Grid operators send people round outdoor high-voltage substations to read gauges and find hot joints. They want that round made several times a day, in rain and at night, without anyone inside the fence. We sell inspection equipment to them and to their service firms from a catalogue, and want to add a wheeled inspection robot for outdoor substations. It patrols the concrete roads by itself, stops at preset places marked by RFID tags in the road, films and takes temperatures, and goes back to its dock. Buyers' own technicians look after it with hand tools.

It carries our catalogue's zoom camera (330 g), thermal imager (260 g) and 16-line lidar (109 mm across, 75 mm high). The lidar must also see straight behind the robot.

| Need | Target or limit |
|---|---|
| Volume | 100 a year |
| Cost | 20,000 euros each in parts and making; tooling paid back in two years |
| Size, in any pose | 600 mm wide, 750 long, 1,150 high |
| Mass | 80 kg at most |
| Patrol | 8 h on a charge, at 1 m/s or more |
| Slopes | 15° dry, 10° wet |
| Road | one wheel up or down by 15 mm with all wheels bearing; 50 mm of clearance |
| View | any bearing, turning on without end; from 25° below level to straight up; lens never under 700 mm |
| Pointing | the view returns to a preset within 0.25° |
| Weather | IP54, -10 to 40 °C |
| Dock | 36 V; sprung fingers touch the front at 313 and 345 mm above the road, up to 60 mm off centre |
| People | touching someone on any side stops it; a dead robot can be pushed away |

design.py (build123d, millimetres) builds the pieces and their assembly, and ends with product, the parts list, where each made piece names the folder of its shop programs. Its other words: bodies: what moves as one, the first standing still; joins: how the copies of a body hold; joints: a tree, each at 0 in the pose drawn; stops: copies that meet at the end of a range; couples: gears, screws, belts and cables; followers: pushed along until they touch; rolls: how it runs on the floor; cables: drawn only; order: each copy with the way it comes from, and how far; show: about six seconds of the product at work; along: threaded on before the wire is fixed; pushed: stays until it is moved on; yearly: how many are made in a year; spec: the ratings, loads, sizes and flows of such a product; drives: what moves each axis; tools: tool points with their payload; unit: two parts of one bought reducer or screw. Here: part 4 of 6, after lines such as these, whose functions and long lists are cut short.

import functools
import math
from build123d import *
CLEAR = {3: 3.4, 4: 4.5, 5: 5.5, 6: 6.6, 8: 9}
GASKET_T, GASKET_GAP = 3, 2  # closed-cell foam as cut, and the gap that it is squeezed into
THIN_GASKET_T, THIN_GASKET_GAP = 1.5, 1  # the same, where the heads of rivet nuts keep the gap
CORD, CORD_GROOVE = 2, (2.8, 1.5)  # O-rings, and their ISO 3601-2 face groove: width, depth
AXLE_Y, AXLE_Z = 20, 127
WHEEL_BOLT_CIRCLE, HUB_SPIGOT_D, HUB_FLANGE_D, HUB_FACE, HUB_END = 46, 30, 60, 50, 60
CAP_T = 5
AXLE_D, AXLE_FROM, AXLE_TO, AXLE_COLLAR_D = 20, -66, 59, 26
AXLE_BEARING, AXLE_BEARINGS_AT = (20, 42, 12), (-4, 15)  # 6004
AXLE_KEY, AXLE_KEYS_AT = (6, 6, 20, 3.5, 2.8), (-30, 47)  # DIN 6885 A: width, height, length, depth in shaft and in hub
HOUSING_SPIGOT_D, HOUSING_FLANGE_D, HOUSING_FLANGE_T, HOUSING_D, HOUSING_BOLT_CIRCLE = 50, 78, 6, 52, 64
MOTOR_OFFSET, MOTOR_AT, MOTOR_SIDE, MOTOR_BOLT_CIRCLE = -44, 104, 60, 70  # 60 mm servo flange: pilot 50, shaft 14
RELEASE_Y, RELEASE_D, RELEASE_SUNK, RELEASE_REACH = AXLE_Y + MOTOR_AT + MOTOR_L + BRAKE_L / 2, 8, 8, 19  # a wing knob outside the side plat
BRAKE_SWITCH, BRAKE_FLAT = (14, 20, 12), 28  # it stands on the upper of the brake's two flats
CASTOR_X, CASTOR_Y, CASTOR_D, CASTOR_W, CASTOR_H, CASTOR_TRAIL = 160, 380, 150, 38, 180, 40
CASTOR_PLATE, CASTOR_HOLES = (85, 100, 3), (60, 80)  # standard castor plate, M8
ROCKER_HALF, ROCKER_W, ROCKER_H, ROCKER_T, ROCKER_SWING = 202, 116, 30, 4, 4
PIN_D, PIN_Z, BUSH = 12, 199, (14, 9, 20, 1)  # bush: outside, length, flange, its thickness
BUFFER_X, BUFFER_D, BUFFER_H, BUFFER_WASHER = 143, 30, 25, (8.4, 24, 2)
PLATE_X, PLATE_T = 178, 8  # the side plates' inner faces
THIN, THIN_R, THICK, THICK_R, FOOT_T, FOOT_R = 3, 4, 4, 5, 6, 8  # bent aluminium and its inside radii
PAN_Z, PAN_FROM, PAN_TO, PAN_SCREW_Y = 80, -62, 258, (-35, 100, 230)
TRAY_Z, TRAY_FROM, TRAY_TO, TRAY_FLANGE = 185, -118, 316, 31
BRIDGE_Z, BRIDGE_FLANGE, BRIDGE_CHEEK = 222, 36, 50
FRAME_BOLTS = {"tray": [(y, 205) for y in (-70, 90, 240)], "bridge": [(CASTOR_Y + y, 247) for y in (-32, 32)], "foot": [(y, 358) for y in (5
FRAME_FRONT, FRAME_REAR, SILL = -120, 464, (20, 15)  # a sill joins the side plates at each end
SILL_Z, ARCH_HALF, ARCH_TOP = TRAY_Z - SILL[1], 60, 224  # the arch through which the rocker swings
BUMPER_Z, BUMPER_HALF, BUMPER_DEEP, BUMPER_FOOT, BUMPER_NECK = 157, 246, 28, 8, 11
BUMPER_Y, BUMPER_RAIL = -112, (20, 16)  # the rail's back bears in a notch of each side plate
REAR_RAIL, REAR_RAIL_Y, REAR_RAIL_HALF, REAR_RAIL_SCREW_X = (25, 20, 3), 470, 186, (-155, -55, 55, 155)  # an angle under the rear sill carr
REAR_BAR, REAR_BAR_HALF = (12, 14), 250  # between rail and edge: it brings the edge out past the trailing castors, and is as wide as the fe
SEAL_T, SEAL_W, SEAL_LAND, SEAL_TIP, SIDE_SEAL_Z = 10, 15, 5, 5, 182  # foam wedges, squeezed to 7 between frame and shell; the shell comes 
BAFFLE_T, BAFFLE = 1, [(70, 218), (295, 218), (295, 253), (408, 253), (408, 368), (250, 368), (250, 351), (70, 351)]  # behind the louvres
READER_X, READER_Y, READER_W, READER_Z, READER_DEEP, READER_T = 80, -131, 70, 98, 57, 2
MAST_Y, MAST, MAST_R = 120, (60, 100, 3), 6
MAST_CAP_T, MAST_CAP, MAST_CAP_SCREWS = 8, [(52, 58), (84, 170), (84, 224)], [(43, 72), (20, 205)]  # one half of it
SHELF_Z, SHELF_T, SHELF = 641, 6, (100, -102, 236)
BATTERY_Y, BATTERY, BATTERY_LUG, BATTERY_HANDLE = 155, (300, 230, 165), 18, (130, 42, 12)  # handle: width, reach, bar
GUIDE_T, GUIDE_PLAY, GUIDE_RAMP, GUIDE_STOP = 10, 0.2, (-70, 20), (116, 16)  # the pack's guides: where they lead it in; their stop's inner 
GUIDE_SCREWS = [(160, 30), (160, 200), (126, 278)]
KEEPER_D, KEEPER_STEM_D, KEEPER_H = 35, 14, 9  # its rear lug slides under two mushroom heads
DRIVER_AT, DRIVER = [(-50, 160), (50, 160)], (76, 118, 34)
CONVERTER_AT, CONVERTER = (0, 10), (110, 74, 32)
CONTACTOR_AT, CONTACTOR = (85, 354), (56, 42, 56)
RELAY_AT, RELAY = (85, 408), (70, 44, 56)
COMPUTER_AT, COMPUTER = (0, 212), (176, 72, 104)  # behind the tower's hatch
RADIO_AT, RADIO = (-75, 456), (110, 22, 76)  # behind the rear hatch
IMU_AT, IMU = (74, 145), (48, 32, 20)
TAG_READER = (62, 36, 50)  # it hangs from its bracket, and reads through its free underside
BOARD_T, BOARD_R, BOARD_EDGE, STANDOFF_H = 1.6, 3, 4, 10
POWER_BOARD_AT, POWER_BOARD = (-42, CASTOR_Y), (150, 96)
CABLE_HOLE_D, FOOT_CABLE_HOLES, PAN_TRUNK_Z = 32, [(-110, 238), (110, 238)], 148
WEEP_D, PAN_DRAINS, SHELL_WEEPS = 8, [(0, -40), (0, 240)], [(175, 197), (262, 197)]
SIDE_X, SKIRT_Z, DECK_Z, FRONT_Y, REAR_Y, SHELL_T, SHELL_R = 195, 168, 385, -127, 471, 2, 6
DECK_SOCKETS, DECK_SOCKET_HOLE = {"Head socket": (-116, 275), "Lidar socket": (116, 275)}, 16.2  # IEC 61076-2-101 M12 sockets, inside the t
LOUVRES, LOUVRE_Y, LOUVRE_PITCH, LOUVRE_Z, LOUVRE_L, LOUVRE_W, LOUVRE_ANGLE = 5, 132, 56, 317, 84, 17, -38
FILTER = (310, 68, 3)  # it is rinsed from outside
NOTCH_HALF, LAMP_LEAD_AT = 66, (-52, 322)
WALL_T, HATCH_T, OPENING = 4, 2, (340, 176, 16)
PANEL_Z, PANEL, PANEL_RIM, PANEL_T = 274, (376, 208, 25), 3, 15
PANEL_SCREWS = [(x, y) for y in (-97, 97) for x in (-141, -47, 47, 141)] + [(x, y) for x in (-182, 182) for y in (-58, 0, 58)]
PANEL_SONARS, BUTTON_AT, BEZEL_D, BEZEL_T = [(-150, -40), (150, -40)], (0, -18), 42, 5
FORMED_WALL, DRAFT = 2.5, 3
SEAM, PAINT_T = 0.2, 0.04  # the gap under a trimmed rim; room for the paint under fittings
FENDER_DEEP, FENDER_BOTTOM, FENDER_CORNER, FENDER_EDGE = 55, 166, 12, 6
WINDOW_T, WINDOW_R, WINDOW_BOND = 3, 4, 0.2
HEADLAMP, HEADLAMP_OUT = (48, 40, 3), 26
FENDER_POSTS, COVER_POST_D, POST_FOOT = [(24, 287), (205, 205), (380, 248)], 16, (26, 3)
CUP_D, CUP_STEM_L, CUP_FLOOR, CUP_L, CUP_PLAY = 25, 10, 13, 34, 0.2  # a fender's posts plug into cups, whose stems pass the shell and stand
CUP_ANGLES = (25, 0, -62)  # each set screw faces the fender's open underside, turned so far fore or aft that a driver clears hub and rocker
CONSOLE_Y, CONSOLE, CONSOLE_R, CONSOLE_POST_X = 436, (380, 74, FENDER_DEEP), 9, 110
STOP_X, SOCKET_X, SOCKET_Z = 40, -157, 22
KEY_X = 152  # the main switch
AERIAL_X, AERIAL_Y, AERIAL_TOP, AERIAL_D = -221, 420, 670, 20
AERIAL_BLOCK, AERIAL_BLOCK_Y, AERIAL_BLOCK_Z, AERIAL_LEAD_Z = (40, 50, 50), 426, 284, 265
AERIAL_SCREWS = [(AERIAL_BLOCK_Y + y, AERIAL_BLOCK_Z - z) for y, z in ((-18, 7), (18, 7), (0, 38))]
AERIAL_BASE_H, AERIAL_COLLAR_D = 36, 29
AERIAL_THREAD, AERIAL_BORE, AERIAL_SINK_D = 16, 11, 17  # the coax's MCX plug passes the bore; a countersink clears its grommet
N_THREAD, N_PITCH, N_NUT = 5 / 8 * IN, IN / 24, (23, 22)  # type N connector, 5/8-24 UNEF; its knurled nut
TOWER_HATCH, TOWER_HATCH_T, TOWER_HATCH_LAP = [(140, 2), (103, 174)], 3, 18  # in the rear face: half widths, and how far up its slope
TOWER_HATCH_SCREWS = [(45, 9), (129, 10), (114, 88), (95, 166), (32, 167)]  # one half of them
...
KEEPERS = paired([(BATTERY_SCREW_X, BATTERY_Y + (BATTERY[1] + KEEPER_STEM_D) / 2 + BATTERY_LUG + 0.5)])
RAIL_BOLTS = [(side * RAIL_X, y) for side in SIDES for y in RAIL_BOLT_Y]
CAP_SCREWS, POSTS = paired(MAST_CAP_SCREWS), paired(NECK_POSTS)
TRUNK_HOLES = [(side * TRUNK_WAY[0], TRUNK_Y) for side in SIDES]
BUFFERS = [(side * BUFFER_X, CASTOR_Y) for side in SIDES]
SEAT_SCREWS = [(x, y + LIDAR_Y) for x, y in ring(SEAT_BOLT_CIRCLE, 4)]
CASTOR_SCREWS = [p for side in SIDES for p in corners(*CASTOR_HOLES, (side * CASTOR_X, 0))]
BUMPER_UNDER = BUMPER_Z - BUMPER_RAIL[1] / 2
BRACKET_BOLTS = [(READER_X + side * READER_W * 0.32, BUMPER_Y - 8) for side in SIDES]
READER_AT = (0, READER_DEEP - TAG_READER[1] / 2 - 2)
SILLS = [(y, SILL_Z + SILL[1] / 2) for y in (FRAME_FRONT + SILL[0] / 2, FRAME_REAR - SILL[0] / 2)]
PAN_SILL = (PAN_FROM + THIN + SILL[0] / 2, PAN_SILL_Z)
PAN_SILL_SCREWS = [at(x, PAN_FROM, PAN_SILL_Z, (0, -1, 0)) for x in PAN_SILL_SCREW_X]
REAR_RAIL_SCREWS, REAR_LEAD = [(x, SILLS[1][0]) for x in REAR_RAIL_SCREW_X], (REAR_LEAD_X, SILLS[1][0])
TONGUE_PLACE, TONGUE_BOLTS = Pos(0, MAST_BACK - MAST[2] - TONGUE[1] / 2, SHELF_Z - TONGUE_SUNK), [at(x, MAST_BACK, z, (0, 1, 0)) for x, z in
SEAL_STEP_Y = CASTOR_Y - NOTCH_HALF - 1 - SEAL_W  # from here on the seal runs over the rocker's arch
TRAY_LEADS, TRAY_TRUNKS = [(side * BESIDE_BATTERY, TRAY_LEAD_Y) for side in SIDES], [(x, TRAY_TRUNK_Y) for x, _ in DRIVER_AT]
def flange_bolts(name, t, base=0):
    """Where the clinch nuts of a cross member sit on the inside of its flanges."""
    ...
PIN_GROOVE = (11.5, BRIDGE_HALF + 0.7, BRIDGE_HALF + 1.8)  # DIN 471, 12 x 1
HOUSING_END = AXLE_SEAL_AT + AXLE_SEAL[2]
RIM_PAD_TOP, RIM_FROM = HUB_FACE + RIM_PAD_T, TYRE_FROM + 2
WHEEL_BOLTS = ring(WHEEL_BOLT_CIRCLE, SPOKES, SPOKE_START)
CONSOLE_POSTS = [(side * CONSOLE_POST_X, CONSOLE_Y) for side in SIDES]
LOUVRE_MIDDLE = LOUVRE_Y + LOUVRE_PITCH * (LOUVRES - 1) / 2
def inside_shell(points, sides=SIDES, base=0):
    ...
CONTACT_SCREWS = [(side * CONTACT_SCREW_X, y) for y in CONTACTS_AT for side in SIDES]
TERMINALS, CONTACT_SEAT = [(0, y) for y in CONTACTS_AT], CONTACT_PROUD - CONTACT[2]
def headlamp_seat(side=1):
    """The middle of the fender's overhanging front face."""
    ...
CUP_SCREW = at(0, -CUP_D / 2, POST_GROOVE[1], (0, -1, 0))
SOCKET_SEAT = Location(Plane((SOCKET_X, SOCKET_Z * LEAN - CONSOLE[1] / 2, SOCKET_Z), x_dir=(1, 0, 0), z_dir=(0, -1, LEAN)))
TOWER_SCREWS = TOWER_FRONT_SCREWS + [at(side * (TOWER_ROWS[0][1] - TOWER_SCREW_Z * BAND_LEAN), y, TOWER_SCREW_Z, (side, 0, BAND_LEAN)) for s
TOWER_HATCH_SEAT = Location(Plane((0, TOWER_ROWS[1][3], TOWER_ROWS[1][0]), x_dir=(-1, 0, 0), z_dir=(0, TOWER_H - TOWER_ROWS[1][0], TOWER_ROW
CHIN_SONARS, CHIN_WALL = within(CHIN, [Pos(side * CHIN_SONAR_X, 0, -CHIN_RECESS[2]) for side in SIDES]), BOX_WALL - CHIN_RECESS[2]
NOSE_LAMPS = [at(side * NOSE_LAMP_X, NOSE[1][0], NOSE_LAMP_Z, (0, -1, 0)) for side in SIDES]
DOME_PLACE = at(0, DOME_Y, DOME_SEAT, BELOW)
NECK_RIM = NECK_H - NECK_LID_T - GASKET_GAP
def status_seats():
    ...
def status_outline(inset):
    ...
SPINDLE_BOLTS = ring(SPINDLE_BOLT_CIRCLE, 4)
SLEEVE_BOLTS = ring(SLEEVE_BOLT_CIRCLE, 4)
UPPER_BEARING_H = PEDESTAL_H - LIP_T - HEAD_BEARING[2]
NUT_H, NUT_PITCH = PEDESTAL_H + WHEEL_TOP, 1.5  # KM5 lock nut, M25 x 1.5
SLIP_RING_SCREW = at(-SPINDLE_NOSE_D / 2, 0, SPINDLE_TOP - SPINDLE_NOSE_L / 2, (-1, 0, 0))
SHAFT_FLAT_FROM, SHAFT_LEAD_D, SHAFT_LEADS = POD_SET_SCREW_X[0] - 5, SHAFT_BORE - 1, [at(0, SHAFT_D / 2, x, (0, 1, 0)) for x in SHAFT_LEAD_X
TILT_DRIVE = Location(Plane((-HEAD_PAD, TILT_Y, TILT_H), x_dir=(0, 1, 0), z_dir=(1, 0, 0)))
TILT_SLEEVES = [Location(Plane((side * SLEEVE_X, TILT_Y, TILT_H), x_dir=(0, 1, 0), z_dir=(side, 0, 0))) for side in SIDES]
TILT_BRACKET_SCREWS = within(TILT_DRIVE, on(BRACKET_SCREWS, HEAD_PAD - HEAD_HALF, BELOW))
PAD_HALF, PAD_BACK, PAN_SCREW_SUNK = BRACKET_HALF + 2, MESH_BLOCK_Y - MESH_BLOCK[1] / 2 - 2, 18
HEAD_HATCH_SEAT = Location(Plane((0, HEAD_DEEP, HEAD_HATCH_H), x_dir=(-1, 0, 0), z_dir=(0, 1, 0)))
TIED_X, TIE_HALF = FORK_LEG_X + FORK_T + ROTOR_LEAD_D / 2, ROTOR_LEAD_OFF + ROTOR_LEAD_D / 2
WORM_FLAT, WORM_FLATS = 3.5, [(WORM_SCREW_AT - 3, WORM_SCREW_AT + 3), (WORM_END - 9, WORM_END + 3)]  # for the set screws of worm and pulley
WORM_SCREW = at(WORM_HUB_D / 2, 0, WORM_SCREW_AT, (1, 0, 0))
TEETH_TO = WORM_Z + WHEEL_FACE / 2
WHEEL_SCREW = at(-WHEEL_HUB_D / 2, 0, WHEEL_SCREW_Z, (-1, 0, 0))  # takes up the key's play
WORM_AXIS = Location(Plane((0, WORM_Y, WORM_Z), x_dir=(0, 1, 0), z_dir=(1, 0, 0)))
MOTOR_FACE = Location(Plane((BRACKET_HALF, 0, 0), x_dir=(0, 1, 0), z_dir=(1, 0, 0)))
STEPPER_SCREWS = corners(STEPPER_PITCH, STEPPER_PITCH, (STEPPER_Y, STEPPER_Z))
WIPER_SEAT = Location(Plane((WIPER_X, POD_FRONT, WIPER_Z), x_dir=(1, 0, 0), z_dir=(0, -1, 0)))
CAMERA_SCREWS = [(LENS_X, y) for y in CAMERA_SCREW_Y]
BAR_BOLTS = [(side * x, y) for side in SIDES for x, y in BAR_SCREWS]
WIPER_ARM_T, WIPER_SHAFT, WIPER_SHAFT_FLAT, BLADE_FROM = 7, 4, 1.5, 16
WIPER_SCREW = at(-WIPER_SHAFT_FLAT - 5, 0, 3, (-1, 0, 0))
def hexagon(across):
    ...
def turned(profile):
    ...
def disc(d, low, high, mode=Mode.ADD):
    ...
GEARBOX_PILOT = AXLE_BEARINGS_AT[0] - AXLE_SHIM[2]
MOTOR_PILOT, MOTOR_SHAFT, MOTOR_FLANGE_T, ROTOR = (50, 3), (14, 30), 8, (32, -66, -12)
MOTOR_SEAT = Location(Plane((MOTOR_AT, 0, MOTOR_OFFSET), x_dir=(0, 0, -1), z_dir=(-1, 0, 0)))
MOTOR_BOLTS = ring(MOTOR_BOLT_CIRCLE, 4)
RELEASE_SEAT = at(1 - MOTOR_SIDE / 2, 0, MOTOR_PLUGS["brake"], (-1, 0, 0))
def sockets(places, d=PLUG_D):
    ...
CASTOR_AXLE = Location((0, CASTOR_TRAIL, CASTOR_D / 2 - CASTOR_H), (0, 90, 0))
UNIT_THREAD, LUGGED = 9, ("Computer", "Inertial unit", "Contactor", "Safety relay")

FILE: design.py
# Panel fittings: the flange bears on z = 0, and the threaded barrel points to -z

BARRELS = {"Sonar": (22, 32), "Start button body": (22, 32), "Stop button body": (22, 13), "Charging socket": (22, 24), "Key switch body": (22, 42), "Dome camera": (22, 18), "Headlamp": (12, 12), "Nose lamp bezel": (8, 14),
           **dict.fromkeys(DECK_SOCKETS, (16, 15))}
DECK_SOCKET_H = 4
DOME_BASE, DOME_WINDOW_L, DOME_WINDOW = 20, 14, [(26, 1), (16, 2.5)]  # each step of its window: width, depth
STOP_DEEP, STOP_COLLAR, STOP_HEAD, STOP_TRAVEL, START_COLLAR, START_TRAVEL = 47, (29.5, 11), (40, 20, 39), 5, 7, 2


def fitting(name, front):
    d, length = BARRELS[name]
    return turned([(0, -length), (d, -length, 0.5), (d, 0), *front])


def sonar():
    return fitting("Sonar", [(26, 0), (26, 1.5, 0.8), (20, 1.5), (18, 0.3), (0, 0.3)])


def start_button_body():
    """Its collar guards the cap."""
    return fitting("Start button body", [(32, 0), (31, START_COLLAR, 1.5), (22.2, START_COLLAR), (22.2, 1), (0, 1)])


def start_button_cap():
    return turned([(0, 1 + START_TRAVEL), (22, 1 + START_TRAVEL), (22, START_COLLAR, 0.5), (0, START_COLLAR)])


def key_switch_body():
    return fitting("Key switch body", [(30, 0), (30, 9, 1), (19.2, 9), (19.2, 1), (0, 1)])


def key_switch_lock():
    with BuildPart() as lock:
        turn([(0, 1.05), (19, 1.05), (19, 12, 1), (0, 12)])
        block((-1, 1), (-4, 4), (4, 12), CUT)
    return lock.part


def stop_button_body():
    d, h = STOP_COLLAR
    return fitting("Stop button body", [(d, 0), (d, h, 1), (18.2, h), (18.2, h - 1 - STOP_TRAVEL), (0, h - 1 - STOP_TRAVEL)])


def stop_button_head():
    d, low, high = STOP_HEAD
    return turned([(0, STOP_COLLAR[1] - 1), (18, STOP_COLLAR[1] - 1), (18, low), (d, low, 1), (d, high - 9), (d - 6, high - 3), (d - 18, high), (0, high)])


def stop_button_contacts():
    top = -BARRELS["Stop button body"][1]
    with BuildPart() as contacts:
        raise_(rounded((-15, 15), (-15, 15), 2), top - 6, top)
        block((-10, 10), (-19, 19), (-STOP_DEEP, top - 6))
    return contacts.part


def charging_socket():
    """With its rubber cap, whose tab points up."""
    with BuildPart() as socket:
        add(fitting("Charging socket", [(27, 0), (27, 3), (24, 3), (24, 13, 2), (0, 13)]))
        raise_(outline(symmetric([(10, 4), (3, 15), (2.5, 27)]), 2), 8, 11)
    return socket.part


def deck_socket(name):
    """The plug's sleeve screws into the ring round its keyed insert."""
    with BuildPart() as socket:
        add(fitting(name, [(20, 0), (20, DECK_SOCKET_H, 0.4), (12, DECK_SOCKET_H), (12, -5), (8.4, -5), (8.4, DECK_SOCKET_H), (0, DECK_SOCKET_H)]))
        block((-0.5, 0.5), (3.5, 5), (-5, DECK_SOCKET_H), CUT)
    return socket.part


def dome_step(width, depth):
    r = DOME_D / 2 - 2 - depth
    with BuildPart() as step:
        with BuildSketch(Plane.XZ):
            Circle(width / 2)
            Rectangle(width, DOME_WINDOW_L, align=(Align.CENTER, Align.MAX))
        extrude(amount=DOME_D)
        Sphere(r, 0, 90, align=UP, mode=CUT)
        Cylinder(r, DOME_BASE, align=DOWN, mode=CUT)
    return step.part


def dome_camera():
    """It looks forward through a stepped, U-shaped window."""
    steps = [dome_step(*step) for step in DOME_WINDOW]
    with BuildPart() as dome:
        add(fitting("Dome camera", [(DOME_D, 0), (DOME_D, DOME_BASE, 1), (0, DOME_BASE)]))
        with Locations((0, 0, DOME_BASE)):
            Sphere(DOME_D / 2 - 2, 0, 90, align=UP)
            add(steps, mode=CUT)
    return dome.part


def headlamp():
    w, h, t = HEADLAMP
    with BuildPart() as lamp:
        raise_(rounded((-w / 2, w / 2), (-h / 2, h / 2), 3), 0, t)
        raise_(rounded((3 - w / 2, w / 2 - 3), (3 - h / 2, h / 2 - 3), 2), t - 0.8, t, CUT)
        disc(BARRELS["Headlamp"][0], -BARRELS["Headlamp"][1], 0)
    return lamp.part


def nose_lamp_bezel():
    return fitting("Nose lamp bezel", [(17, 0), (17, 3, 0.8), (12, 3), (12, 1), (0, 1)])


def nose_lamp_lens():
    return turned([(0, 1), (12, 1), (12, 3.5, 1), (0, 4)])


def status_lamp():
    with BuildPart() as lamp:
        extrude(status_outline(STATUS_RIM + 0.2), STATUS_T - 0.5)
    return lamp.part


def lidar_housing():
    low, high = LIDAR_WINDOW
    with BuildPart() as housing:
        turn([(0, 0), (LIDAR_D, 0), (LIDAR_D, low), (LIDAR_D - 8, low), (LIDAR_D - 8, high), (LIDAR_D, high), (LIDAR_D, LIDAR_H, 0.5), (0, LIDAR_H)])
        drill(on(ring(LIDAR_BOLT_CIRCLE, 3, 90), 0, BELOW), 4, UNIT_THREAD)
    return housing.part


def lidar_window():
    return turned(tube(LIDAR_D - 8, LIDAR_D - 2, *LIDAR_WINDOW))


FERRULE_L, JACK_STUD, JACK_HEX, JACK_TOP = 100, 9, (19, 3), 13
AERIAL_L = AERIAL_TOP - AERIAL_BLOCK_Z - AERIAL_BASE_H


def aerial_jack():
    with BuildPart() as jack:
        turn([(0, -JACK_STUD), (AERIAL_THREAD, -JACK_STUD, 1), (AERIAL_THREAD, 0), (N_THREAD, 0), (N_THREAD, JACK_TOP, 0.6), (8, JACK_TOP), (8, JACK_HEX[1]), (3, JACK_HEX[1]), (3, JACK_TOP - 4), (0, JACK_TOP - 4)])
        raise_(hexagon(JACK_HEX[0]), 0, JACK_HEX[1])
    return jack.part


def aerial_ferrule():
    """It ends in an N plug."""
    (nut, top), mouth = N_NUT, JACK_HEX[1] + 2
    with BuildPart() as ferrule:
        turn([(0, JACK_TOP), (N_THREAD, JACK_TOP), (N_THREAD, mouth), (nut, mouth, 1), (nut, top, 1), (AERIAL_D - 2, top), (AERIAL_D - 2, top + 3), (AERIAL_D + 1, top + 3), (AERIAL_D + 1, FERRULE_L), (0, FERRULE_L)])
        with Locations((0, 0, (mouth + top) / 2)), PolarLocations(nut / 2, 18):
            Box(1.2, 1.5, top - mouth - 6, mode=CUT)
    return ferrule.part


def aerial_radome():
    return turned([(0, FERRULE_L), (AERIAL_D, FERRULE_L), (AERIAL_D, AERIAL_L - 20), (AERIAL_D + 3, AERIAL_L - 20), (AERIAL_D + 3, AERIAL_L, 1.5), (0, AERIAL_L)])


# Bought parts of the head

STEPPER_SHAFT, STEPPER_FLAT, STEPPER_THREAD = (5, 24), (2, 15), 4.5
STEPPER_SOCKET = at(0, STEPPER_SIDE / 2, 6 - STEPPER_L, (0, 1, 0))
PULLEYS = {40: (WORM_BEARING[0], WORM_FLAT, 18, 28, 4), 20: (STEPPER_SHAFT[0], STEPPER_FLAT[0], 16, 16, 3)}  # teeth: bore, flat, hub, flanges, set screw
PULLEY_HUB_L, PULLEY_L, BELT_LAND, BELT_BACK, BELT_TOOTH = 7, 16, 0.25, 0.38, 0.7  # GT2
SLIP_RING_D, SLIP_RING_L, SLIP_RING_TOP, SLIP_ROTOR_D = SPINDLE_BORE - 0.1, 30, 8, 10
CAMERAS = {"zoom": (50, -94, -5, 60), "thermal": (45, -84, -20, 52)}  # width, front, rear, height
CAMERA_SOCKETS = {"supply": (-14, 22), "data": (0, 40), "wiper": (0, 22), "lamp": (14, 22)}  # outward, up
SIDE_LAMPS = {"zoom": (1, -66, 42, 24), "thermal": (-1, -112, 4, 34)}  # side, front, rear, lens
WIPER_MOTOR, WIPER_BUSH, WIPER_SHAFT_END = (15, 40), 5, WIPER_LIFT + WIPER_ARM_T
CAMERA_BASE = CAMERA_PLATE_Z + CAMERA_PLATE_T


def stepper_case():
    with BuildPart() as case:
        Box(STEPPER_SIDE, STEPPER_SIDE, STEPPER_L, align=DOWN)
        chamfer(case.edges().filter_by(Axis.Z), 4.5)
        disc(STEPPER_PILOT, 0, 2)
        sockets([STEPPER_SOCKET], 8)
        disc(STEPPER_SHAFT[0] + 0.1, 2 - STEPPER_L, 2, CUT)
        disc(22.4, 8.8 - STEPPER_L, -8.8, CUT)
        drill(on(corners(STEPPER_PITCH, STEPPER_PITCH)), 3, STEPPER_THREAD)
    return case.part


def stepper_rotor():
    (d, end), (flat, length) = STEPPER_SHAFT, STEPPER_FLAT
    with BuildPart() as rotor:
        disc(d, 3 - STEPPER_L, end)
        disc(22, 9 - STEPPER_L, -9)
        block((flat, d), (-d, d), (end - length, end), CUT)
    return rotor.part


def pitch_radius(teeth):
    return teeth * BELT_PITCH / (2 * math.pi)


def pulley(teeth):
    bore, _, hub, flange, set_screw = PULLEYS[teeth]
    tip = pitch_radius(teeth) - BELT_LAND
    with BuildPart() as wheel:
        disc(2 * tip, PULLEY_HUB_L + 1, PULLEY_L - 1)
        with PolarLocations(tip, teeth):
            Box(2 * BELT_TOOTH + 0.1, 1.2, PULLEY_L, align=UP, mode=CUT)
        disc(hub, 0, PULLEY_HUB_L)
        for z in (PULLEY_HUB_L, PULLEY_L - 1):
            disc(flange, z, z + 1)
        disc(bore, 0, PULLEY_L, CUT)
        drill([at(hub / 2, 0, PULLEY_HUB_L / 2, (1, 0, 0))], set_screw, hub / 2)
    return wheel.part


def timing_belt():
    """The large pulley turns about z, and the small one lies on +x."""
    big, small = (pitch_radius(teeth) for teeth in PULLEY_TEETH)
    lean = math.degrees(math.asin((big - small) / BELT_CENTRES))

    def loop(out):
        with BuildLine() as path:
            rear = CenterArc((0, 0), big + out, 90 - lean, 180 + 2 * lean)
            front = CenterArc((BELT_CENTRES, 0), small + out, lean - 90, 180 - 2 * lean)
            Line(rear @ 1, front @ 0)
            Line(front @ 1, rear @ 0)
        return [rear, Edge.make_line(rear @ 1, front @ 0), front, Edge.make_line(front @ 1, rear @ 0)], path.wire()

    runs, pitch_line = loop(0)

    def point(along, inward):
        along %= pitch_line.length
        for run in runs:
            if along <= run.length:
                return run @ (along / run.length) + Vector(0, 0, 1).cross(run % (along / run.length)) * inward
            along -= run.length

    first, count = big * math.radians(90 + lean - BELT_LEAN), round(pitch_line.length / BELT_PITCH)
    tooth = [(-0.55, BELT_LAND), (-0.3, BELT_LAND + BELT_TOOTH), (0.3, BELT_LAND + BELT_TOOTH), (0.55, BELT_LAND)]
    inside = Wire.make_polygon([point(first + k * pitch_line.length / count + u, depth) for k in range(count) for u, depth in tooth])
    section = Face(loop(BELT_BACK)[1], [inside])
    with BuildPart() as belt:
        extrude(section, BELT_W / 2, both=True)
    return belt.part


def encoder_ring():
    return turned(tube(WHEEL_HUB_D + 0.05, ENCODER_RING[0], 0, ENCODER_RING[1]))


def read_head():
    """It is screwed to the worm's bracket, and its tip hangs over the ring."""
    with BuildPart() as head:
        disc(ENCODER_RING[0], TEETH_TO + ENCODER_RING[1] + ENCODER_GAP, BRACKET_H)
        block((-BRACKET_HALF, 0), (BRACKET_BACK, 0), (BRACKET_H, BRACKET_H + READ_HEAD_T))
        raise_(rounded((-BRACKET_HALF, READ_HEAD[0]), (BRACKET_BACK, READ_HEAD[1]), 2), 0, BRACKET_H + READ_HEAD_T, Mode.INTERSECT)
        disc(WHEEL_HUB_D + 5, 0, BRACKET_H + READ_HEAD_T, CUT)
        drill(on(SENSOR_SCREWS, BRACKET_H + READ_HEAD_T), CLEAR[3], READ_HEAD_T)
    return head.part


def slip_ring_stator():
    return turned([(0, -SLIP_RING_L), (SLIP_RING_D, -SLIP_RING_L, 0.5), (SLIP_RING_D, 0), (SPINDLE_NOSE_D, 0), (SPINDLE_NOSE_D, 2), (SLIP_ROTOR_D + 0.1, 2), (SLIP_ROTOR_D + 0.1, 2 - SLIP_RING_L), (0, 2 - SLIP_RING_L)])


def slip_ring_rotor():
    with BuildPart() as rotor:
        disc(SLIP_ROTOR_D, 2.05 - SLIP_RING_L, SLIP_RING_TOP)
        for side in SIDES:
            block((-SLIP_ROTOR_D, SLIP_ROTOR_D), (side * ROTOR_FLATS / 2, side * SLIP_ROTOR_D), (SLIP_RING_TOP - ROTOR_FLATS_L, SLIP_RING_TOP), CUT)
    return rotor.part


def cable_tie():
    """Pulled tight round the rotor's two leads and the web between the fork's slots; its tail is cut off."""
    (t, width), over = TIE, TIED_X + ROTOR_LEAD_D / 2
    with BuildSketch() as bundle:
        add(rounded((FORK_LEG_X, over), (-TIE_HALF, TIE_HALF), 0))
        fillet(bundle.vertices().group_by(Axis.X)[-1], ROTOR_LEAD_D / 2)
    with BuildPart() as tie:
        with BuildSketch():
            add(bundle.sketch)
            offset(amount=t)
            add(bundle.sketch, mode=CUT)
        extrude(amount=width / 2, both=True)
        with Locations((over + TIE_HEAD[0] / 2, 0)):
            Box(*TIE_HEAD)
    return tie.part


def camera_socket(kind, x, z):
    return at(x, CAMERAS[kind][2], z, (0, 1, 0))


def camera(kind):
    w, front, rear, h = CAMERAS[kind]
    with BuildPart() as module:
        block((-w / 2, w / 2), (front, rear), (CAMERA_BASE, CAMERA_BASE + h))
        chamfer(module.edges().filter_by(Axis.Y), 2)
        with Locations(at(0, front, LENS_Z, (0, -1, 0))):
            Cylinder(LENS_D[kind] / 2 - 3, front - POD_FRONT - POD_WALL - 3, align=UP)
        sockets([camera_socket(kind, x, z) for x, z in CAMERA_SOCKETS.values()], 8)
        drill(on([(0, y) for y in CAMERA_SCREW_Y], CAMERA_BASE, BELOW), 4, UNIT_THREAD)
    return module.part


def lens(d, t=LENS_T):
    return turned([(0, 0), (d, 0), (d, t, 0.3), (0, t)])


def side_lamp_face(kind):
    side, front, *_ = SIDE_LAMPS[kind]
    return at(side * SIDE_LAMP_OUT, front - SIDE_LAMP_Y, 0, (0, -1, 0))


def side_lamp_socket(kind):
    """The lead leaves the stud's end toward the rear."""
    return at(-SIDE_LAMPS[kind][0] * (POD_WALL + 5.5), 6, 0, (0, 1, 0))


def side_lamp(kind):
    """The foot bears on x = 0, and a hollow stud goes through the pod's wall."""
    side, front, rear, lens_d = SIDE_LAMPS[kind]
    with BuildPart() as lamp:
        with Locations(side_lamp_face(kind)):
            Cylinder(SIDE_LAMP_D / 2, rear - front, align=DOWN)
        fillet(lamp.edges().filter_by(GeomType.CIRCLE), 2)
        block((0, side * SIDE_LAMP_OUT), (-22, 22), (-11, 11))
        with Locations(at(0, 0, 0, (side, 0, 0))):
            Cylinder(6, POD_WALL + 7.5, align=DOWN)
        drill([side_lamp_face(kind)], lens_d, LENS_T + 1)
    return lamp.part


def wiper_motor():
    d, length = WIPER_MOTOR
    return turned([(0, -POD_WALL - length), (d, -POD_WALL - length, 1), (d, -POD_WALL), (8, -POD_WALL), (8, WIPER_BUSH), (WIPER_SHAFT + 0.1, WIPER_BUSH), (WIPER_SHAFT + 0.1, -10), (0, -10)])


def wiper_shaft():
    with BuildPart() as shaft:
        disc(WIPER_SHAFT, -9.95, WIPER_SHAFT_END)
        block((-WIPER_SHAFT_FLAT, -WIPER_SHAFT), (-WIPER_SHAFT, WIPER_SHAFT), (WIPER_LIFT - 1, WIPER_SHAFT_END), CUT)
    return shaft.part


def wiper_blade():
    """Its lip lies on z = 0, in the plane of pod and window."""
    with BuildPart() as blade:
        extrude(Plane.YZ.offset(BLADE_FROM) * outline(symmetric([(0.4, 0), (2.5, BLADE_H - 1.5), (2.5, BLADE_H)])), WIPER_L - BLADE_FROM - 1, dir=(1, 0, 0))
    return blade.part


# Where the copies stand. Of a pair, the robot's right one (-x) comes first, and pan comes before tilt


def up(z):
    return [Pos(0, 0, z)]


def turned_by(places, angle):
    return [place * Rot(0, 0, angle) for place in places]


def beside(x, t):
    """Both sides' places of a flat piece that is t thick and begins x from the middle."""
    return [Location(Plane.YZ.offset(offset_)) for offset_ in (-x - t, x)]


def on_plates(points, out=0):
    """On the outer faces of both side plates, with y upward."""
    return [Location(Plane((side * (PLATE_X + PLATE_T + out), y, z), x_dir=(0, side, 0), z_dir=(side, 0, 0))) for side in SIDES for y, z in points]


def squeezed(places, gap, t):
    """Foam that is t thick as cut lies in the middle of its gap."""
    return lifted(places, (gap - t) / 2)


def flipped_pair(z, t):
    """Both sides' places of a level, flat piece; the right one lies on its back."""
    return [Location((0, 0, z + t), (0, 180, 0)), Pos(0, 0, z)]


def in_pods(points, z, way=(0, 0, 1)):
    return within(TILT, on([(side * x, y) for side in SIDES for x, y in points], z, way))


DRIVES = [Location(Plane((side * (PLATE_X + PLATE_T), AXLE_Y, AXLE_Z), x_dir=(0, 1, 0), z_dir=(side, 0, 0))) for side in SIDES]
MOTORS = within(DRIVES, [MOTOR_SEAT])
AXLE_BEARINGS = within(DRIVES, [Pos(0, 0, z) for z in AXLE_BEARINGS_AT])
ROCKER, PIN = Pos(0, CASTOR_Y, CASTOR_H), at(0, CASTOR_Y, PIN_Z, (0, 1, 0))
CASTORS = [ROCKER * Pos(side * CASTOR_X) for side in SIDES]
BRIDGE_TOP = BRIDGE_Z + THICK
TRUNK_GROMMETS = [place * Rot(0, 90 - 90 * side, 0) * Pos(0, 0, THIN / 2) for side, (x, y) in zip(SIDES, TRAY_TRUNKS)
                  for place in (Pos(x, y, TRAY_Z + THIN / 2), Location((x, PAN_TO - THIN / 2, PAN_TRUNK_Z), (-90, 0, 0)))]
WALLS = [Location(Plane((0, y, PANEL_Z), x_dir=(-side, 0, 0), z_dir=(0, side, 0))) for side, y in zip(SIDES, (FRONT_Y, REAR_Y))]
FRONT_PANEL = WALLS[0] * Pos(0, 0, WALL_T + GASKET_GAP + PANEL_RIM)
REAR_HATCH = WALLS[1] * Pos(0, 0, WALL_T + GASKET_GAP + HATCH_T)
FENDERS = [Location(Plane.YZ.offset(side * SIDE_X)) for side in SIDES]
FENDER_CUPS = [place * Rot(0, 0, angle) for place, angle in zip(on_plates(FENDER_POSTS), [side * angle for side in SIDES for angle in CUP_ANGLES])]
HEADLAMPS = [fender * headlamp_seat(side) for fender, side in zip(FENDERS, SIDES)]
CONSOLE_PLACE, AERIAL, BOX = Pos(0, CONSOLE_Y, DECK_Z), Pos(AERIAL_X, AERIAL_Y, AERIAL_BLOCK_Z), Pos(0, 0, BOX_Z)
STOP_SEAT = CONSOLE_PLACE * Pos(STOP_X, 0, CONSOLE[2])
STOP_BUTTON = STOP_SEAT * Pos(0, 0, 2 * PAINT_T)
KEY_SEAT = CONSOLE_PLACE * Pos(KEY_X, 0, CONSOLE[2])
KEY_SWITCH = KEY_SEAT * Pos(0, 0, 2 * PAINT_T)
SEAL_SUNK = (SIDE_X - SHELL_T - SEAL_T - PLATE_X - PLATE_T) / 2
READER_BRACKET, LIDAR = Pos(READER_X, READER_Y, BUMPER_UNDER - READER_T), BOX * Pos(0, LIDAR_Y, SEAT_FLOOR)
BEZELS = within(FRONT_PANEL, on([*PANEL_SONARS, BUTTON_AT])) + within(BOX, lifted(CHIN_SONARS, PAINT_T)) + within(REAR_HATCH, on(PANEL_SONARS[::-1]))
START_BUTTON = BEZELS[2] * Pos(0, 0, BEZEL_T)
TOWER_NUTS = within(Pos(0, 0, DECK_Z) * TOWER_HATCH_SEAT, on(paired(TOWER_HATCH_SCREWS)))
RECESS_LEAN = (RECESS_BACK[0][0] - RECESS_BACK[1][0]) / (RECESS_BACK[1][1] - RECESS_BACK[0][1])

SPINDLE = Pos(0, PAN_Y, HEAD_Z)
HEAD = SPINDLE * Rot(0, 0, PAN_ANGLE)
TILT = HEAD * Location((0, TILT_Y, TILT_H), (-TILT_ANGLE, 0, 0))
TILT_AXIS = TILT * Location(Plane((0, 0, 0), x_dir=(0, 0, 1), z_dir=(1, 0, 0)))
SLEEVES = within(HEAD, [at(0, 0, 0, BELOW), *TILT_SLEEVES])
HEAD_BEARINGS = [SLEEVES[0] * Pos(0, 0, -SLEEVE_PILOT_L), HEAD * Pos(0, 0, UPPER_BEARING_H), *lifted(SLEEVES[1:], -SLEEVE_PILOT_L)]
WORM_DRIVES = within(HEAD, [Pos(0, 0, PEDESTAL_H), TILT_DRIVE])

WORM_WHEELS = [SPINDLE * Pos(0, 0, PEDESTAL_H), TILT_AXIS * Pos(0, 0, -HEAD_PAD)]
WORMS = [drive * WORM_AXIS * Rot(0, 0, angle * WHEEL_TEETH) for drive, angle in zip(WORM_DRIVES, (PAN_ANGLE, TILT_ANGLE))]
WORM_BEARINGS = within(WORMS, [Pos(0, 0, z) for z in WORM_BEARINGS_AT])
MOTOR_PLATES = within(WORM_DRIVES, [MOTOR_FACE])
STEPPERS = within(MOTOR_PLATES, [Pos(STEPPER_Y, STEPPER_Z)])
STEPPER_ROTORS = turned_by(STEPPERS, -BELT_LEAN)
PULLEY_PLACES = {teeth: within(shafts, [Location((0, 0, z), (180, 0, 0))]) for teeth, shafts, z in zip(PULLEY_TEETH, (WORMS, STEPPER_ROTORS), (WORM_END, WORM_END - BRACKET_HALF))}
WIPER = TILT * WIPER_SEAT * Rot(0, 0, 180 - WIPER_PARK)
LEAF = WIPER * Location((0, 0, WIPER_LIFT), (180, 0, 0))
POD_LAMPS = {kind: TILT * Pos(side * POD_OUT, SIDE_LAMP_Y, SIDE_LAMP_Z[kind]) for kind, (side, *_) in SIDE_LAMPS.items()}
POD_LAMP_NUTS = [POD_LAMPS[kind] * at(-side * POD_WALL, 0, 0, (-side, 0, 0)) for kind, side in zip(("thermal", "zoom"), SIDES)]

SCREWS = {
    "Frame screw": ("ISO7380 M5x20", [place for name in FRAME_BOLTS for place in turned_over(flange_bolts(name, 0), PLATE_T)]),
    "Sill screw": ("ISO7380 M5x16", [at(side * (PLATE_X + PLATE_T), y, z, (side, 0, 0)) for y, z in [*SILLS, PAN_SILL] for side in SIDES]),
    "Pan screw": ("ISO7380 M4x12", on(PAN_SCREWS, PAN_Z, BELOW) + PAN_SILL_SCREWS),
    "Unit screw": ("ISO7380 M4x10", on(PAN_UNIT_SCREWS, PAN_Z, BELOW) + within(READER_BRACKET, on(fixings(READER_AT, TAG_READER), READER_T))),
    "Foot screw": ("ISO4762 M4x10", on(FOOT_UNIT_SCREWS, FOOT_TOP + THIN)),
    "Bridge screw": ("ISO4762 M4x12", on(BRIDGE_UNIT_SCREWS, BRIDGE_TOP + THIN)),
    "Radio screw": ("ISO4762 M4x22", on(fixings(RADIO_AT, RADIO), SILL_Z, BELOW)),
    "Guide screw": ("ISO7380 M4x16", on(paired(GUIDE_SCREWS), TRAY_Z + THIN + GUIDE_T)),
    "Housing screw": ("ISO4762 M6x25", within(DRIVES, on(ring(HOUSING_BOLT_CIRCLE, 4), HOUSING_FLANGE_T))),
    "Motor screw": ("ISO4762 M5x16", within(MOTORS, on(MOTOR_BOLTS, -MOTOR_FLANGE_T, BELOW))),
    "Hub screw": ("ISO10642 M6x16", lifted(DRIVES, HUB_END + CAP_T)),
    "Wheel screw": ("ISO7380 M6x20", within(DRIVES, on(WHEEL_BOLTS, RIM_PAD_TOP))),
    "Castor screw": ("ISO4762 M8x20", within(ROCKER, on(CASTOR_SCREWS, ROCKER_T))),
    "Battery screw": ("ISO4762 M6x12", on(BATTERY_SCREWS, TRAY_Z + 2 * THIN)),
    "Keeper screw": ("ISO4762 M6x20", on(KEEPERS, TRAY_Z + THIN + KEEPER_H)),
    "Board screw": ("ISO4762 M3x6", on(board_holes(POWER_BOARD, POWER_BOARD_AT), BRIDGE_TOP + STANDOFF_H + BOARD_T) + within(HEAD, on(board_holes(HEAD_BOARD, (0, HEAD_BOARD_Y)), HEAD_BOARD_H + BOARD_T))),
    "Cover screw": ("ISO4762 M5x12", on(CONSOLE_POSTS, DECK_Z - SHELL_T, BELOW) + inside_shell(AERIAL_SCREWS, [-1])),
    "Fender screw": ("ISO4762 M5x20", lifted(FENDER_CUPS, CUP_FLOOR)),
    "Fender set screw": ("ISO4026 M4x6", within(FENDER_CUPS, [CUP_SCREW])),
    "Rail screw": ("ISO4762 M5x25", on(RAIL_BOLTS, DECK_Z + RAIL_T)),
    "Panel screw": ("ISO7380 M3x10", within(FRONT_PANEL, on(PANEL_SCREWS))),
    "Hatch screw": ("ISO7380 M3x8", within(REAR_HATCH, on(PANEL_SCREWS))),
    "Tower hatch screw": ("ISO7380 M4x16", lifted(TOWER_NUTS, THIN_GASKET_GAP + TOWER_HATCH_T)),
    "Head hatch screw": ("ISO7380 M3x8", within(HEAD * HEAD_HATCH_SEAT, on(HEAD_HATCH_SCREWS, GASKET_GAP + HATCH_T))),
    "Contact screw": ("ISO4762 M4x10", within(FRONT_PANEL, on(CONTACT_SCREWS, -PANEL_T, BELOW))),
    "Terminal screw": ("ISO7380 M4x6", within(FRONT_PANEL, on(TERMINALS, CONTACT_SEAT, BELOW))),
    "Bumper screw": ("ISO10642 M4x30", [at(side * (PLATE_X + PLATE_T / 2), BUMPER_Y - BUMPER_RAIL[0], BUMPER_Z, (0, -1, 0)) for side in SIDES]),
    "Bracket screw": ("ISO7380 M4x10", on(BRACKET_BOLTS, BUMPER_UNDER - READER_T, BELOW)),
    "Rear rail screw": ("ISO7380 M4x10", on(REAR_RAIL_SCREWS, SILL_Z - REAR_RAIL[2], BELOW)),
    "Rear bar screw": ("ISO7380 M4x10", [at(x, REAR_RAIL_Y - REAR_RAIL[2], SILL_Z - REAR_RAIL[1] + REAR_BAR[1] / 2, (0, -1, 0)) for x in REAR_RAIL_SCREW_X]),
    "Tower screw": ("ISO7380 M4x12", within(up(DECK_Z), lifted(TOWER_SCREWS, TOWER_WASHER[2]))),
    "Tongue screw": ("ISO7380 M6x20", TONGUE_BOLTS),
    "Shelf screw": ("ISO10642 M6x16", on(CAP_SCREWS, SHELF_TOP)),
    "Post screw": ("ISO4762 M6x25", on(POSTS, SHELF_Z - MAST_CAP_T, BELOW)),
    "Box screw": ("ISO7380 M4x10", on(NECK_SCREWS + BOX_SCREWS, BOX_Z)),
    "Seat screw": ("ISO10642 M4x12", on(SEAT_SCREWS, BOX_Z + SEAT_FLOOR)),
    "Lidar screw": ("ISO10642 M4x10", within(LIDAR, on(ring(LIDAR_BOLT_CIRCLE, 3, 90), -SEAT_FLOOR, BELOW))),
    "Neck screw": ("ISO10642 M6x25", on(POSTS, NECK_PLATE_Z + NECK_PLATE_T)),
    "Spindle screw": ("ISO4762 M5x12", within(Pos(0, PAN_Y), on(SPINDLE_BOLTS, NECK_PLATE_Z + 5, BELOW))),
    "Sleeve screw": ("ISO4762 M4x12", within(SLEEVES, on(SLEEVE_BOLTS, SLEEVE_T - 5))),
    "Pan drive screw": ("ISO4762 M4x20", within(HEAD, on(BRACKET_SCREWS, PAN_SCREW_SUNK, BELOW))),
    "Tilt drive screw": ("ISO4762 M4x16", within(HEAD, TILT_BRACKET_SCREWS)),
    "Floor screw": ("ISO10642 M4x20", within(HEAD, on(HEAD_BOSSES, 0, BELOW))),
    "Stepper screw": ("ISO4762 M3x6", within(MOTOR_PLATES, on(STEPPER_SCREWS, MOTOR_PLATE_T))),
    "Motor plate screw": ("ISO4762 M3x8", within(MOTOR_PLATES, on(PLATE_SCREWS, MOTOR_PLATE_T))),
    "Thrust screw": ("ISO10642 M3x10", within(MOTOR_PLATES, on([THRUST_SCREW], MOTOR_PLATE_T))),
    "Sensor screw": ("ISO4762 M3x10", within(WORM_DRIVES, on(SENSOR_SCREWS, BRACKET_H + READ_HEAD_T))),
    "Mesh screw": ("ISO4026 M3x12", within(WORM_DRIVES, [at(side * MESH_SCREW_X, BRACKET_BACK - 12, MESH_BLOCK[2] / 2, (0, -1, 0)) for side in SIDES])),
    "Worm set screw": ("ISO4026 M3x3", within(WORMS, [WORM_SCREW])),
    "Slip ring screw": ("ISO4026 M3x3", within(SPINDLE, lifted([SLIP_RING_SCREW], 3 - (SPINDLE_NOSE_D - SLIP_RING_D) / 2))),
    "Fork screw": ("ISO4762 M3x8", within(HEAD, on(FORK_SCREWS, FORK_SEAT_H + FORK_T))),
    "Wheel set screw": ("ISO4026 M4x6", within(WORM_WHEELS, lifted([WHEEL_SCREW], 6 - (WHEEL_HUB_D - HEAD_BEARING[0]) / 2))),
    "Worm pulley screw": ("ISO4026 M4x5", within(PULLEY_PLACES[40], [at(WORM_FLAT + 5, 0, PULLEY_HUB_L / 2, (1, 0, 0))])),
    "Motor pulley screw": ("ISO4026 M3x5", within(PULLEY_PLACES[20], [at(STEPPER_FLAT[0] + 5, 0, PULLEY_HUB_L / 2, (1, 0, 0))])),
    "Pod set screw": ("ISO4026 M5x10", in_pods([(x, 0) for x in POD_SET_SCREW_X], SHAFT_FLAT + 10)),
    "Camera screw": ("ISO7380 M4x8", in_pods(CAMERA_SCREWS, CAMERA_PLATE_Z, BELOW)),
    "Camera plate screw": ("ISO7380 M4x10", in_pods(CAMERA_POSTS, CAMERA_BASE)),
    "Lid screw": ("ISO7380 M4x12", in_pods(LID_SCREWS, LID_TOP)),
    "Crossbar screw": ("ISO10642 M4x40", within(TILT, on(BAR_BOLTS, BAR_TOP))),
    "Wiper set screw": ("ISO4026 M3x5", within(lifted([WIPER], WIPER_LIFT), [WIPER_SCREW])),
    "Spring screw": ("ISO7380 M3x6", within(LEAF, on(LEAF_SCREWS, LEAF_T))),
    "Hood screw": ("ISO7380 M4x10", within(TILT, on(HOOD_SCREWS, BAR_TOP + HOOD_T))),
}

PLACES = {
    "Side plate": beside(PLATE_X, PLATE_T), "Belly pan": up(PAN_Z), "Battery tray": up(TRAY_Z), "Rocker bridge": [Pos(0, CASTOR_Y, BRIDGE_Z)],
    "Mast foot": up(FOOT_Z), "Mast tube": [Pos(0, MAST_Y, FOOT_TOP)], "Mast cap": up(SHELF_Z - MAST_CAP_T), "Mast tongue": [TONGUE_PLACE], "Shelf": up(SHELF_Z), "Neck post": on(POSTS, SHELF_TOP),
    "Tray nut": on(BATTERY_SCREWS + KEEPERS, TRAY_Z, BELOW), "Rail nut": on(RAIL_BOLTS, FOOT_Z, BELOW), "Frame nut": flange_bolts("tray", THIN) + flange_bolts("bridge", THICK) + flange_bolts("foot", FOOT_T),
    "Battery guide": flipped_pair(TRAY_Z + THIN, GUIDE_T), "Guide nut": on(paired(GUIDE_SCREWS), TRAY_Z, BELOW), "Battery keeper": on(KEEPERS, TRAY_Z + THIN), "Bridge nut": on(BRIDGE_UNIT_SCREWS, BRIDGE_Z, BELOW),
    "Sill": [Pos(0, *SILLS[0])], "Rear sill": [Pos(0, *SILLS[1])], "Pan sill": [Pos(0, *PAN_SILL)], "End seal": within(WALLS, [Pos(0, SILL_Z - PANEL_Z, FRONT_Y - FRAME_FRONT)]),
    "Side seal": on_plates([((FRAME_FRONT + SEAL_STEP_Y) / 2, SIDE_SEAL_Z)], SEAL_SUNK), "Arch seal": on_plates([((SEAL_STEP_Y + FRAME_REAR) / 2, ARCH_TOP)], SEAL_SUNK),
    "Upright seal": on_plates([(SEAL_STEP_Y + SEAL_W / 2, SIDE_SEAL_Z), (FRAME_REAR - SEAL_W / 2, SIDE_SEAL_Z)], SEAL_SUNK), "Vent baffle": beside(PLATE_X + PLATE_T, BAFFLE_T),
    "Trunk grommet": TRUNK_GROMMETS, "Tray grommet": on(TRAY_LEADS, TRAY_Z + THIN), "Lamp grommet": inside_shell([LAMP_LEAD_AT]) + inside_shell([(AERIAL_Y, AERIAL_LEAD_Z)], [-1]),
    "Release grommet": on_plates([(RELEASE_Y, AXLE_Z)]), "Drain valve": on(PAN_DRAINS, PAN_Z + THIN), "Shelf bush": on(TRUNK_HOLES, SHELF_TOP),
    "Bumper rail": [Pos(0, BUMPER_Y, BUMPER_Z)], "Safety edge": [Pos(0, BUMPER_Y - BUMPER_RAIL[0], BUMPER_Z)], "Reader bracket": [READER_BRACKET], "Tag reader": turned_over([READER_BRACKET * Pos(*READER_AT)], 0),
    "Rear rail": [Pos(0, REAR_RAIL_Y, SILL_Z)], "Rear bar": [Pos(0, REAR_RAIL_Y, SILL_Z - REAR_RAIL[1])],
    "Rear safety edge": [Location((0, REAR_RAIL_Y + REAR_BAR[0], SILL_Z - REAR_RAIL[1] + BUMPER_RAIL[1] / 2), (0, 0, 180))], "Sill grommet": on([REAR_LEAD], TRAY_Z),
    # Driven wheels
    **dict.fromkeys(["Axle housing", "Axle", "Wheel hub", "Rim", "Tyre", "Gearbox case", "Gearbox output"], DRIVES),
    **dict.fromkeys(["Gearbox input", "Motor stator", "Motor rotor", "Motor brake", "Motor encoder"], MOTORS), "Brake release": within(MOTORS, [RELEASE_SEAT]),
    "Brake switch": [Location((side * (PLATE_X + PLATE_T + MOTOR_OFFSET), RELEASE_Y, AXLE_Z + BRAKE_FLAT), (0, 0, 90 + 90 * side)) for side in SIDES], "Axle shim": lifted(DRIVES, GEARBOX_PILOT),
    "Axle bearing inner ring": AXLE_BEARINGS, "Axle bearing outer ring": AXLE_BEARINGS, "Axle spacer": lifted(DRIVES, AXLE_BEARINGS_AT[0] + AXLE_BEARING[2]),
    "Axle seal": turned_over(DRIVES, -HOUSING_END), "Axle key": within(DRIVES, [key_seat(AXLE_D, AXLE_KEY, z) for z in AXLE_KEYS_AT]), "Hub cap": lifted(DRIVES, HUB_END),
    # Rocker
    "Rocker": [ROCKER], "Rocker pin": [PIN], "Circlip": lifted([PIN], PIN_GROOVE[1] + 0.05), "Rocker bush": [at(0, CASTOR_Y + side * ROCKER_W / 2, PIN_Z, (0, side, 0)) for side in SIDES],
    **dict.fromkeys(["Rubber buffer", "Buffer washer"], on(BUFFERS, BRIDGE_Z - BUFFER_WASHER[2])), "Lock nut": within(ROCKER, on(CASTOR_SCREWS, -CASTOR_PLATE[2], BELOW)) + on(BUFFERS, BRIDGE_TOP),
    "Castor plate": CASTORS, "Castor fork": CASTORS, "Castor rim": within(CASTORS, [CASTOR_AXLE]), "Castor tyre": within(CASTORS, [CASTOR_AXLE]),
    # Electrics
    "Battery": [Pos(0, BATTERY_Y, TRAY_Z + THIN)], "Servo driver": on(DRIVER_AT, PAN_Z + THIN), "Converter": on([CONVERTER_AT], PAN_Z + THIN),
    "Contactor": on([CONTACTOR_AT], BRIDGE_TOP), "Safety relay": on([RELAY_AT], BRIDGE_TOP),
    "Standoff": on(board_holes(POWER_BOARD, POWER_BOARD_AT), BRIDGE_TOP), "Power board": on([POWER_BOARD_AT], BRIDGE_TOP + STANDOFF_H),
    "Computer": on([COMPUTER_AT], FOOT_TOP), "Radio": on([RADIO_AT], TRAY_Z), "Inertial unit": on([IMU_AT], FOOT_TOP),
    **{name: on([point], DECK_Z) for name, point in DECK_SOCKETS.items()}, "Socket nut": on(DECK_SOCKETS.values(), DECK_Z - SHELL_T, BELOW),
    # Shell and covers
    "Base shell": up(DECK_Z - SHELL_T), "End wall": WALLS, "Front panel": [FRONT_PANEL], "Rear hatch": lifted(WALLS[1:], WALL_T + GASKET_GAP),
    "Hatch gasket": squeezed(lifted(WALLS, WALL_T), GASKET_GAP, GASKET_T), "Hatch spacer": within(WALLS, on(PANEL_SCREWS, WALL_T)),
    "Vent filter": within(beside(SIDE_X - SHELL_T - FILTER[2], FILTER[2]), [Pos(LOUVRE_MIDDLE, LOUVRE_Z)]),
    "Charging contact": within(FRONT_PANEL, on(TERMINALS, CONTACT_SEAT)),
    "Bezel": BEZELS, "Sonar": lifted(BEZELS[:2] + BEZELS[3:], BEZEL_T), "Start button body": [START_BUTTON], "Start button cap": [START_BUTTON],
    "Right fender": FENDERS[:1], "Left fender": FENDERS[1:], "Headlamp": lifted(HEADLAMPS, PAINT_T),
    "Fender cup": FENDER_CUPS, "Fender post": on_plates(FENDER_POSTS), "Cover post": on(CONSOLE_POSTS, DECK_Z), "Cover insert": on(CONSOLE_POSTS, DECK_Z, BELOW),

    **dict.fromkeys(["Key switch body", "Key switch lock"], [KEY_SWITCH]),
    **dict.fromkeys(["Front window", "Rear window"], beside(SIDE_X + FENDER_DEEP - FORMED_WALL, WINDOW_T)),
    "Console": [CONSOLE_PLACE], **dict.fromkeys(["Stop button body", "Stop button head", "Stop button contacts"], [STOP_BUTTON]), "Charging socket": lifted([CONSOLE_PLACE * SOCKET_SEAT], PAINT_T),
    "Aerial block": [AERIAL], "Aerial base": [AERIAL], **dict.fromkeys(["Aerial jack", "Aerial ferrule", "Aerial radome"], lifted([AERIAL], AERIAL_BASE_H)),
    "Panel nut": turned_over(BEZELS[:3], PANEL_T) + turned_over(BEZELS[3:5], CHIN_WALL + 2 * PAINT_T) + turned_over([BOX * DOME_PLACE], BOX_WALL) + turned_over([STOP_SEAT, CONSOLE_PLACE * SOCKET_SEAT, KEY_SEAT], FORMED_WALL)
    + turned_over(BEZELS[5:], HATCH_T),
    "Lamp nut": turned_over(HEADLAMPS, FORMED_WALL) + POD_LAMP_NUTS, "Small nut": turned_over(within(BOX, NOSE_LAMPS), BOX_WALL) + [TILT * WIPER_SEAT],
    # Tower
    "Right tower rail": [Pos(-RAIL_X, 0, DECK_Z)], "Left tower rail": [Pos(RAIL_X, 0, DECK_Z)], "Tower shell": up(DECK_Z), "Tower washer": within(up(DECK_Z), TOWER_SCREWS),
    "Tower nut": TOWER_NUTS, "Tower gasket": squeezed(within(up(DECK_Z), [TOWER_HATCH_SEAT]), THIN_GASKET_GAP, THIN_GASKET_T), "Tower hatch": lifted(within(up(DECK_Z), [TOWER_HATCH_SEAT]), THIN_GASKET_GAP),
    "Box gasket": [BOX * Location(Plane.XZ.offset(-BOX_SEAM_Y))], "Neck gasket": up(BOX_Z + NECK_RIM),
    "Lidar O-ring": lifted([LIDAR], -CORD_GROOVE[1] / 2), "Seat O-ring": lifted([LIDAR], CORD_GROOVE[1] / 2 - SEAT_FLOOR),
    "Rating plate": [Location(Plane((RECESS_LEAN * (RATING_PLATE_AT[1] - RECESS_BACK[0][1]) - RECESS_BACK[0][0], RATING_PLATE_AT[0], DECK_Z + RATING_PLATE_AT[1]), x_dir=(0, -1, 0), z_dir=(-1, 0, RECESS_LEAN)))],
    "Sensor box": [BOX], "Neck cover": [BOX], "Dome camera": [BOX * DOME_PLACE], **dict.fromkeys(["Nose lamp bezel", "Nose lamp lens"], within(BOX, NOSE_LAMPS)),
    **dict.fromkeys(["Lamp frame", "Status lamp"], within(BOX, status_seats())),
    "Lidar seat": lifted([LIDAR], -SEAT_FLOOR), "Lidar housing": [LIDAR], "Lidar window": [LIDAR], "Lidar cap": lifted([LIDAR], LIDAR_H), "Neck plate": [Pos(0, PAN_Y, NECK_PLATE_Z)],
    # Pan and tilt
    "Pan spindle": [SPINDLE], "Pan spacer": lifted([SPINDLE], SLEEVE_PILOT_L), "Spindle nut": lifted([SPINDLE], NUT_H), "Slip ring stator": lifted([SPINDLE], SPINDLE_TOP),
    "Slip ring rotor": lifted([HEAD], SPINDLE_TOP), "Slip ring fork": lifted([HEAD], FORK_SEAT_H), "Cable tie": lifted([HEAD], TIE_H),
    "Head floor": [HEAD], "Head gasket": squeezed(lifted([HEAD], FLOOR_RIM), GASKET_GAP, GASKET_T), "Head body": [HEAD], "Head board": [HEAD * Pos(0, HEAD_BOARD_Y, HEAD_BOARD_H)],
    "Tilt shaft": [TILT_AXIS], "Shaft bush": within(TILT_AXIS, SHAFT_LEADS),
    "Head hatch": lifted([HEAD * HEAD_HATCH_SEAT], GASKET_GAP), "Head hatch gasket": squeezed([HEAD * HEAD_HATCH_SEAT], GASKET_GAP, GASKET_T), "Head hatch spacer": within(HEAD * HEAD_HATCH_SEAT, on(HEAD_HATCH_SCREWS)),
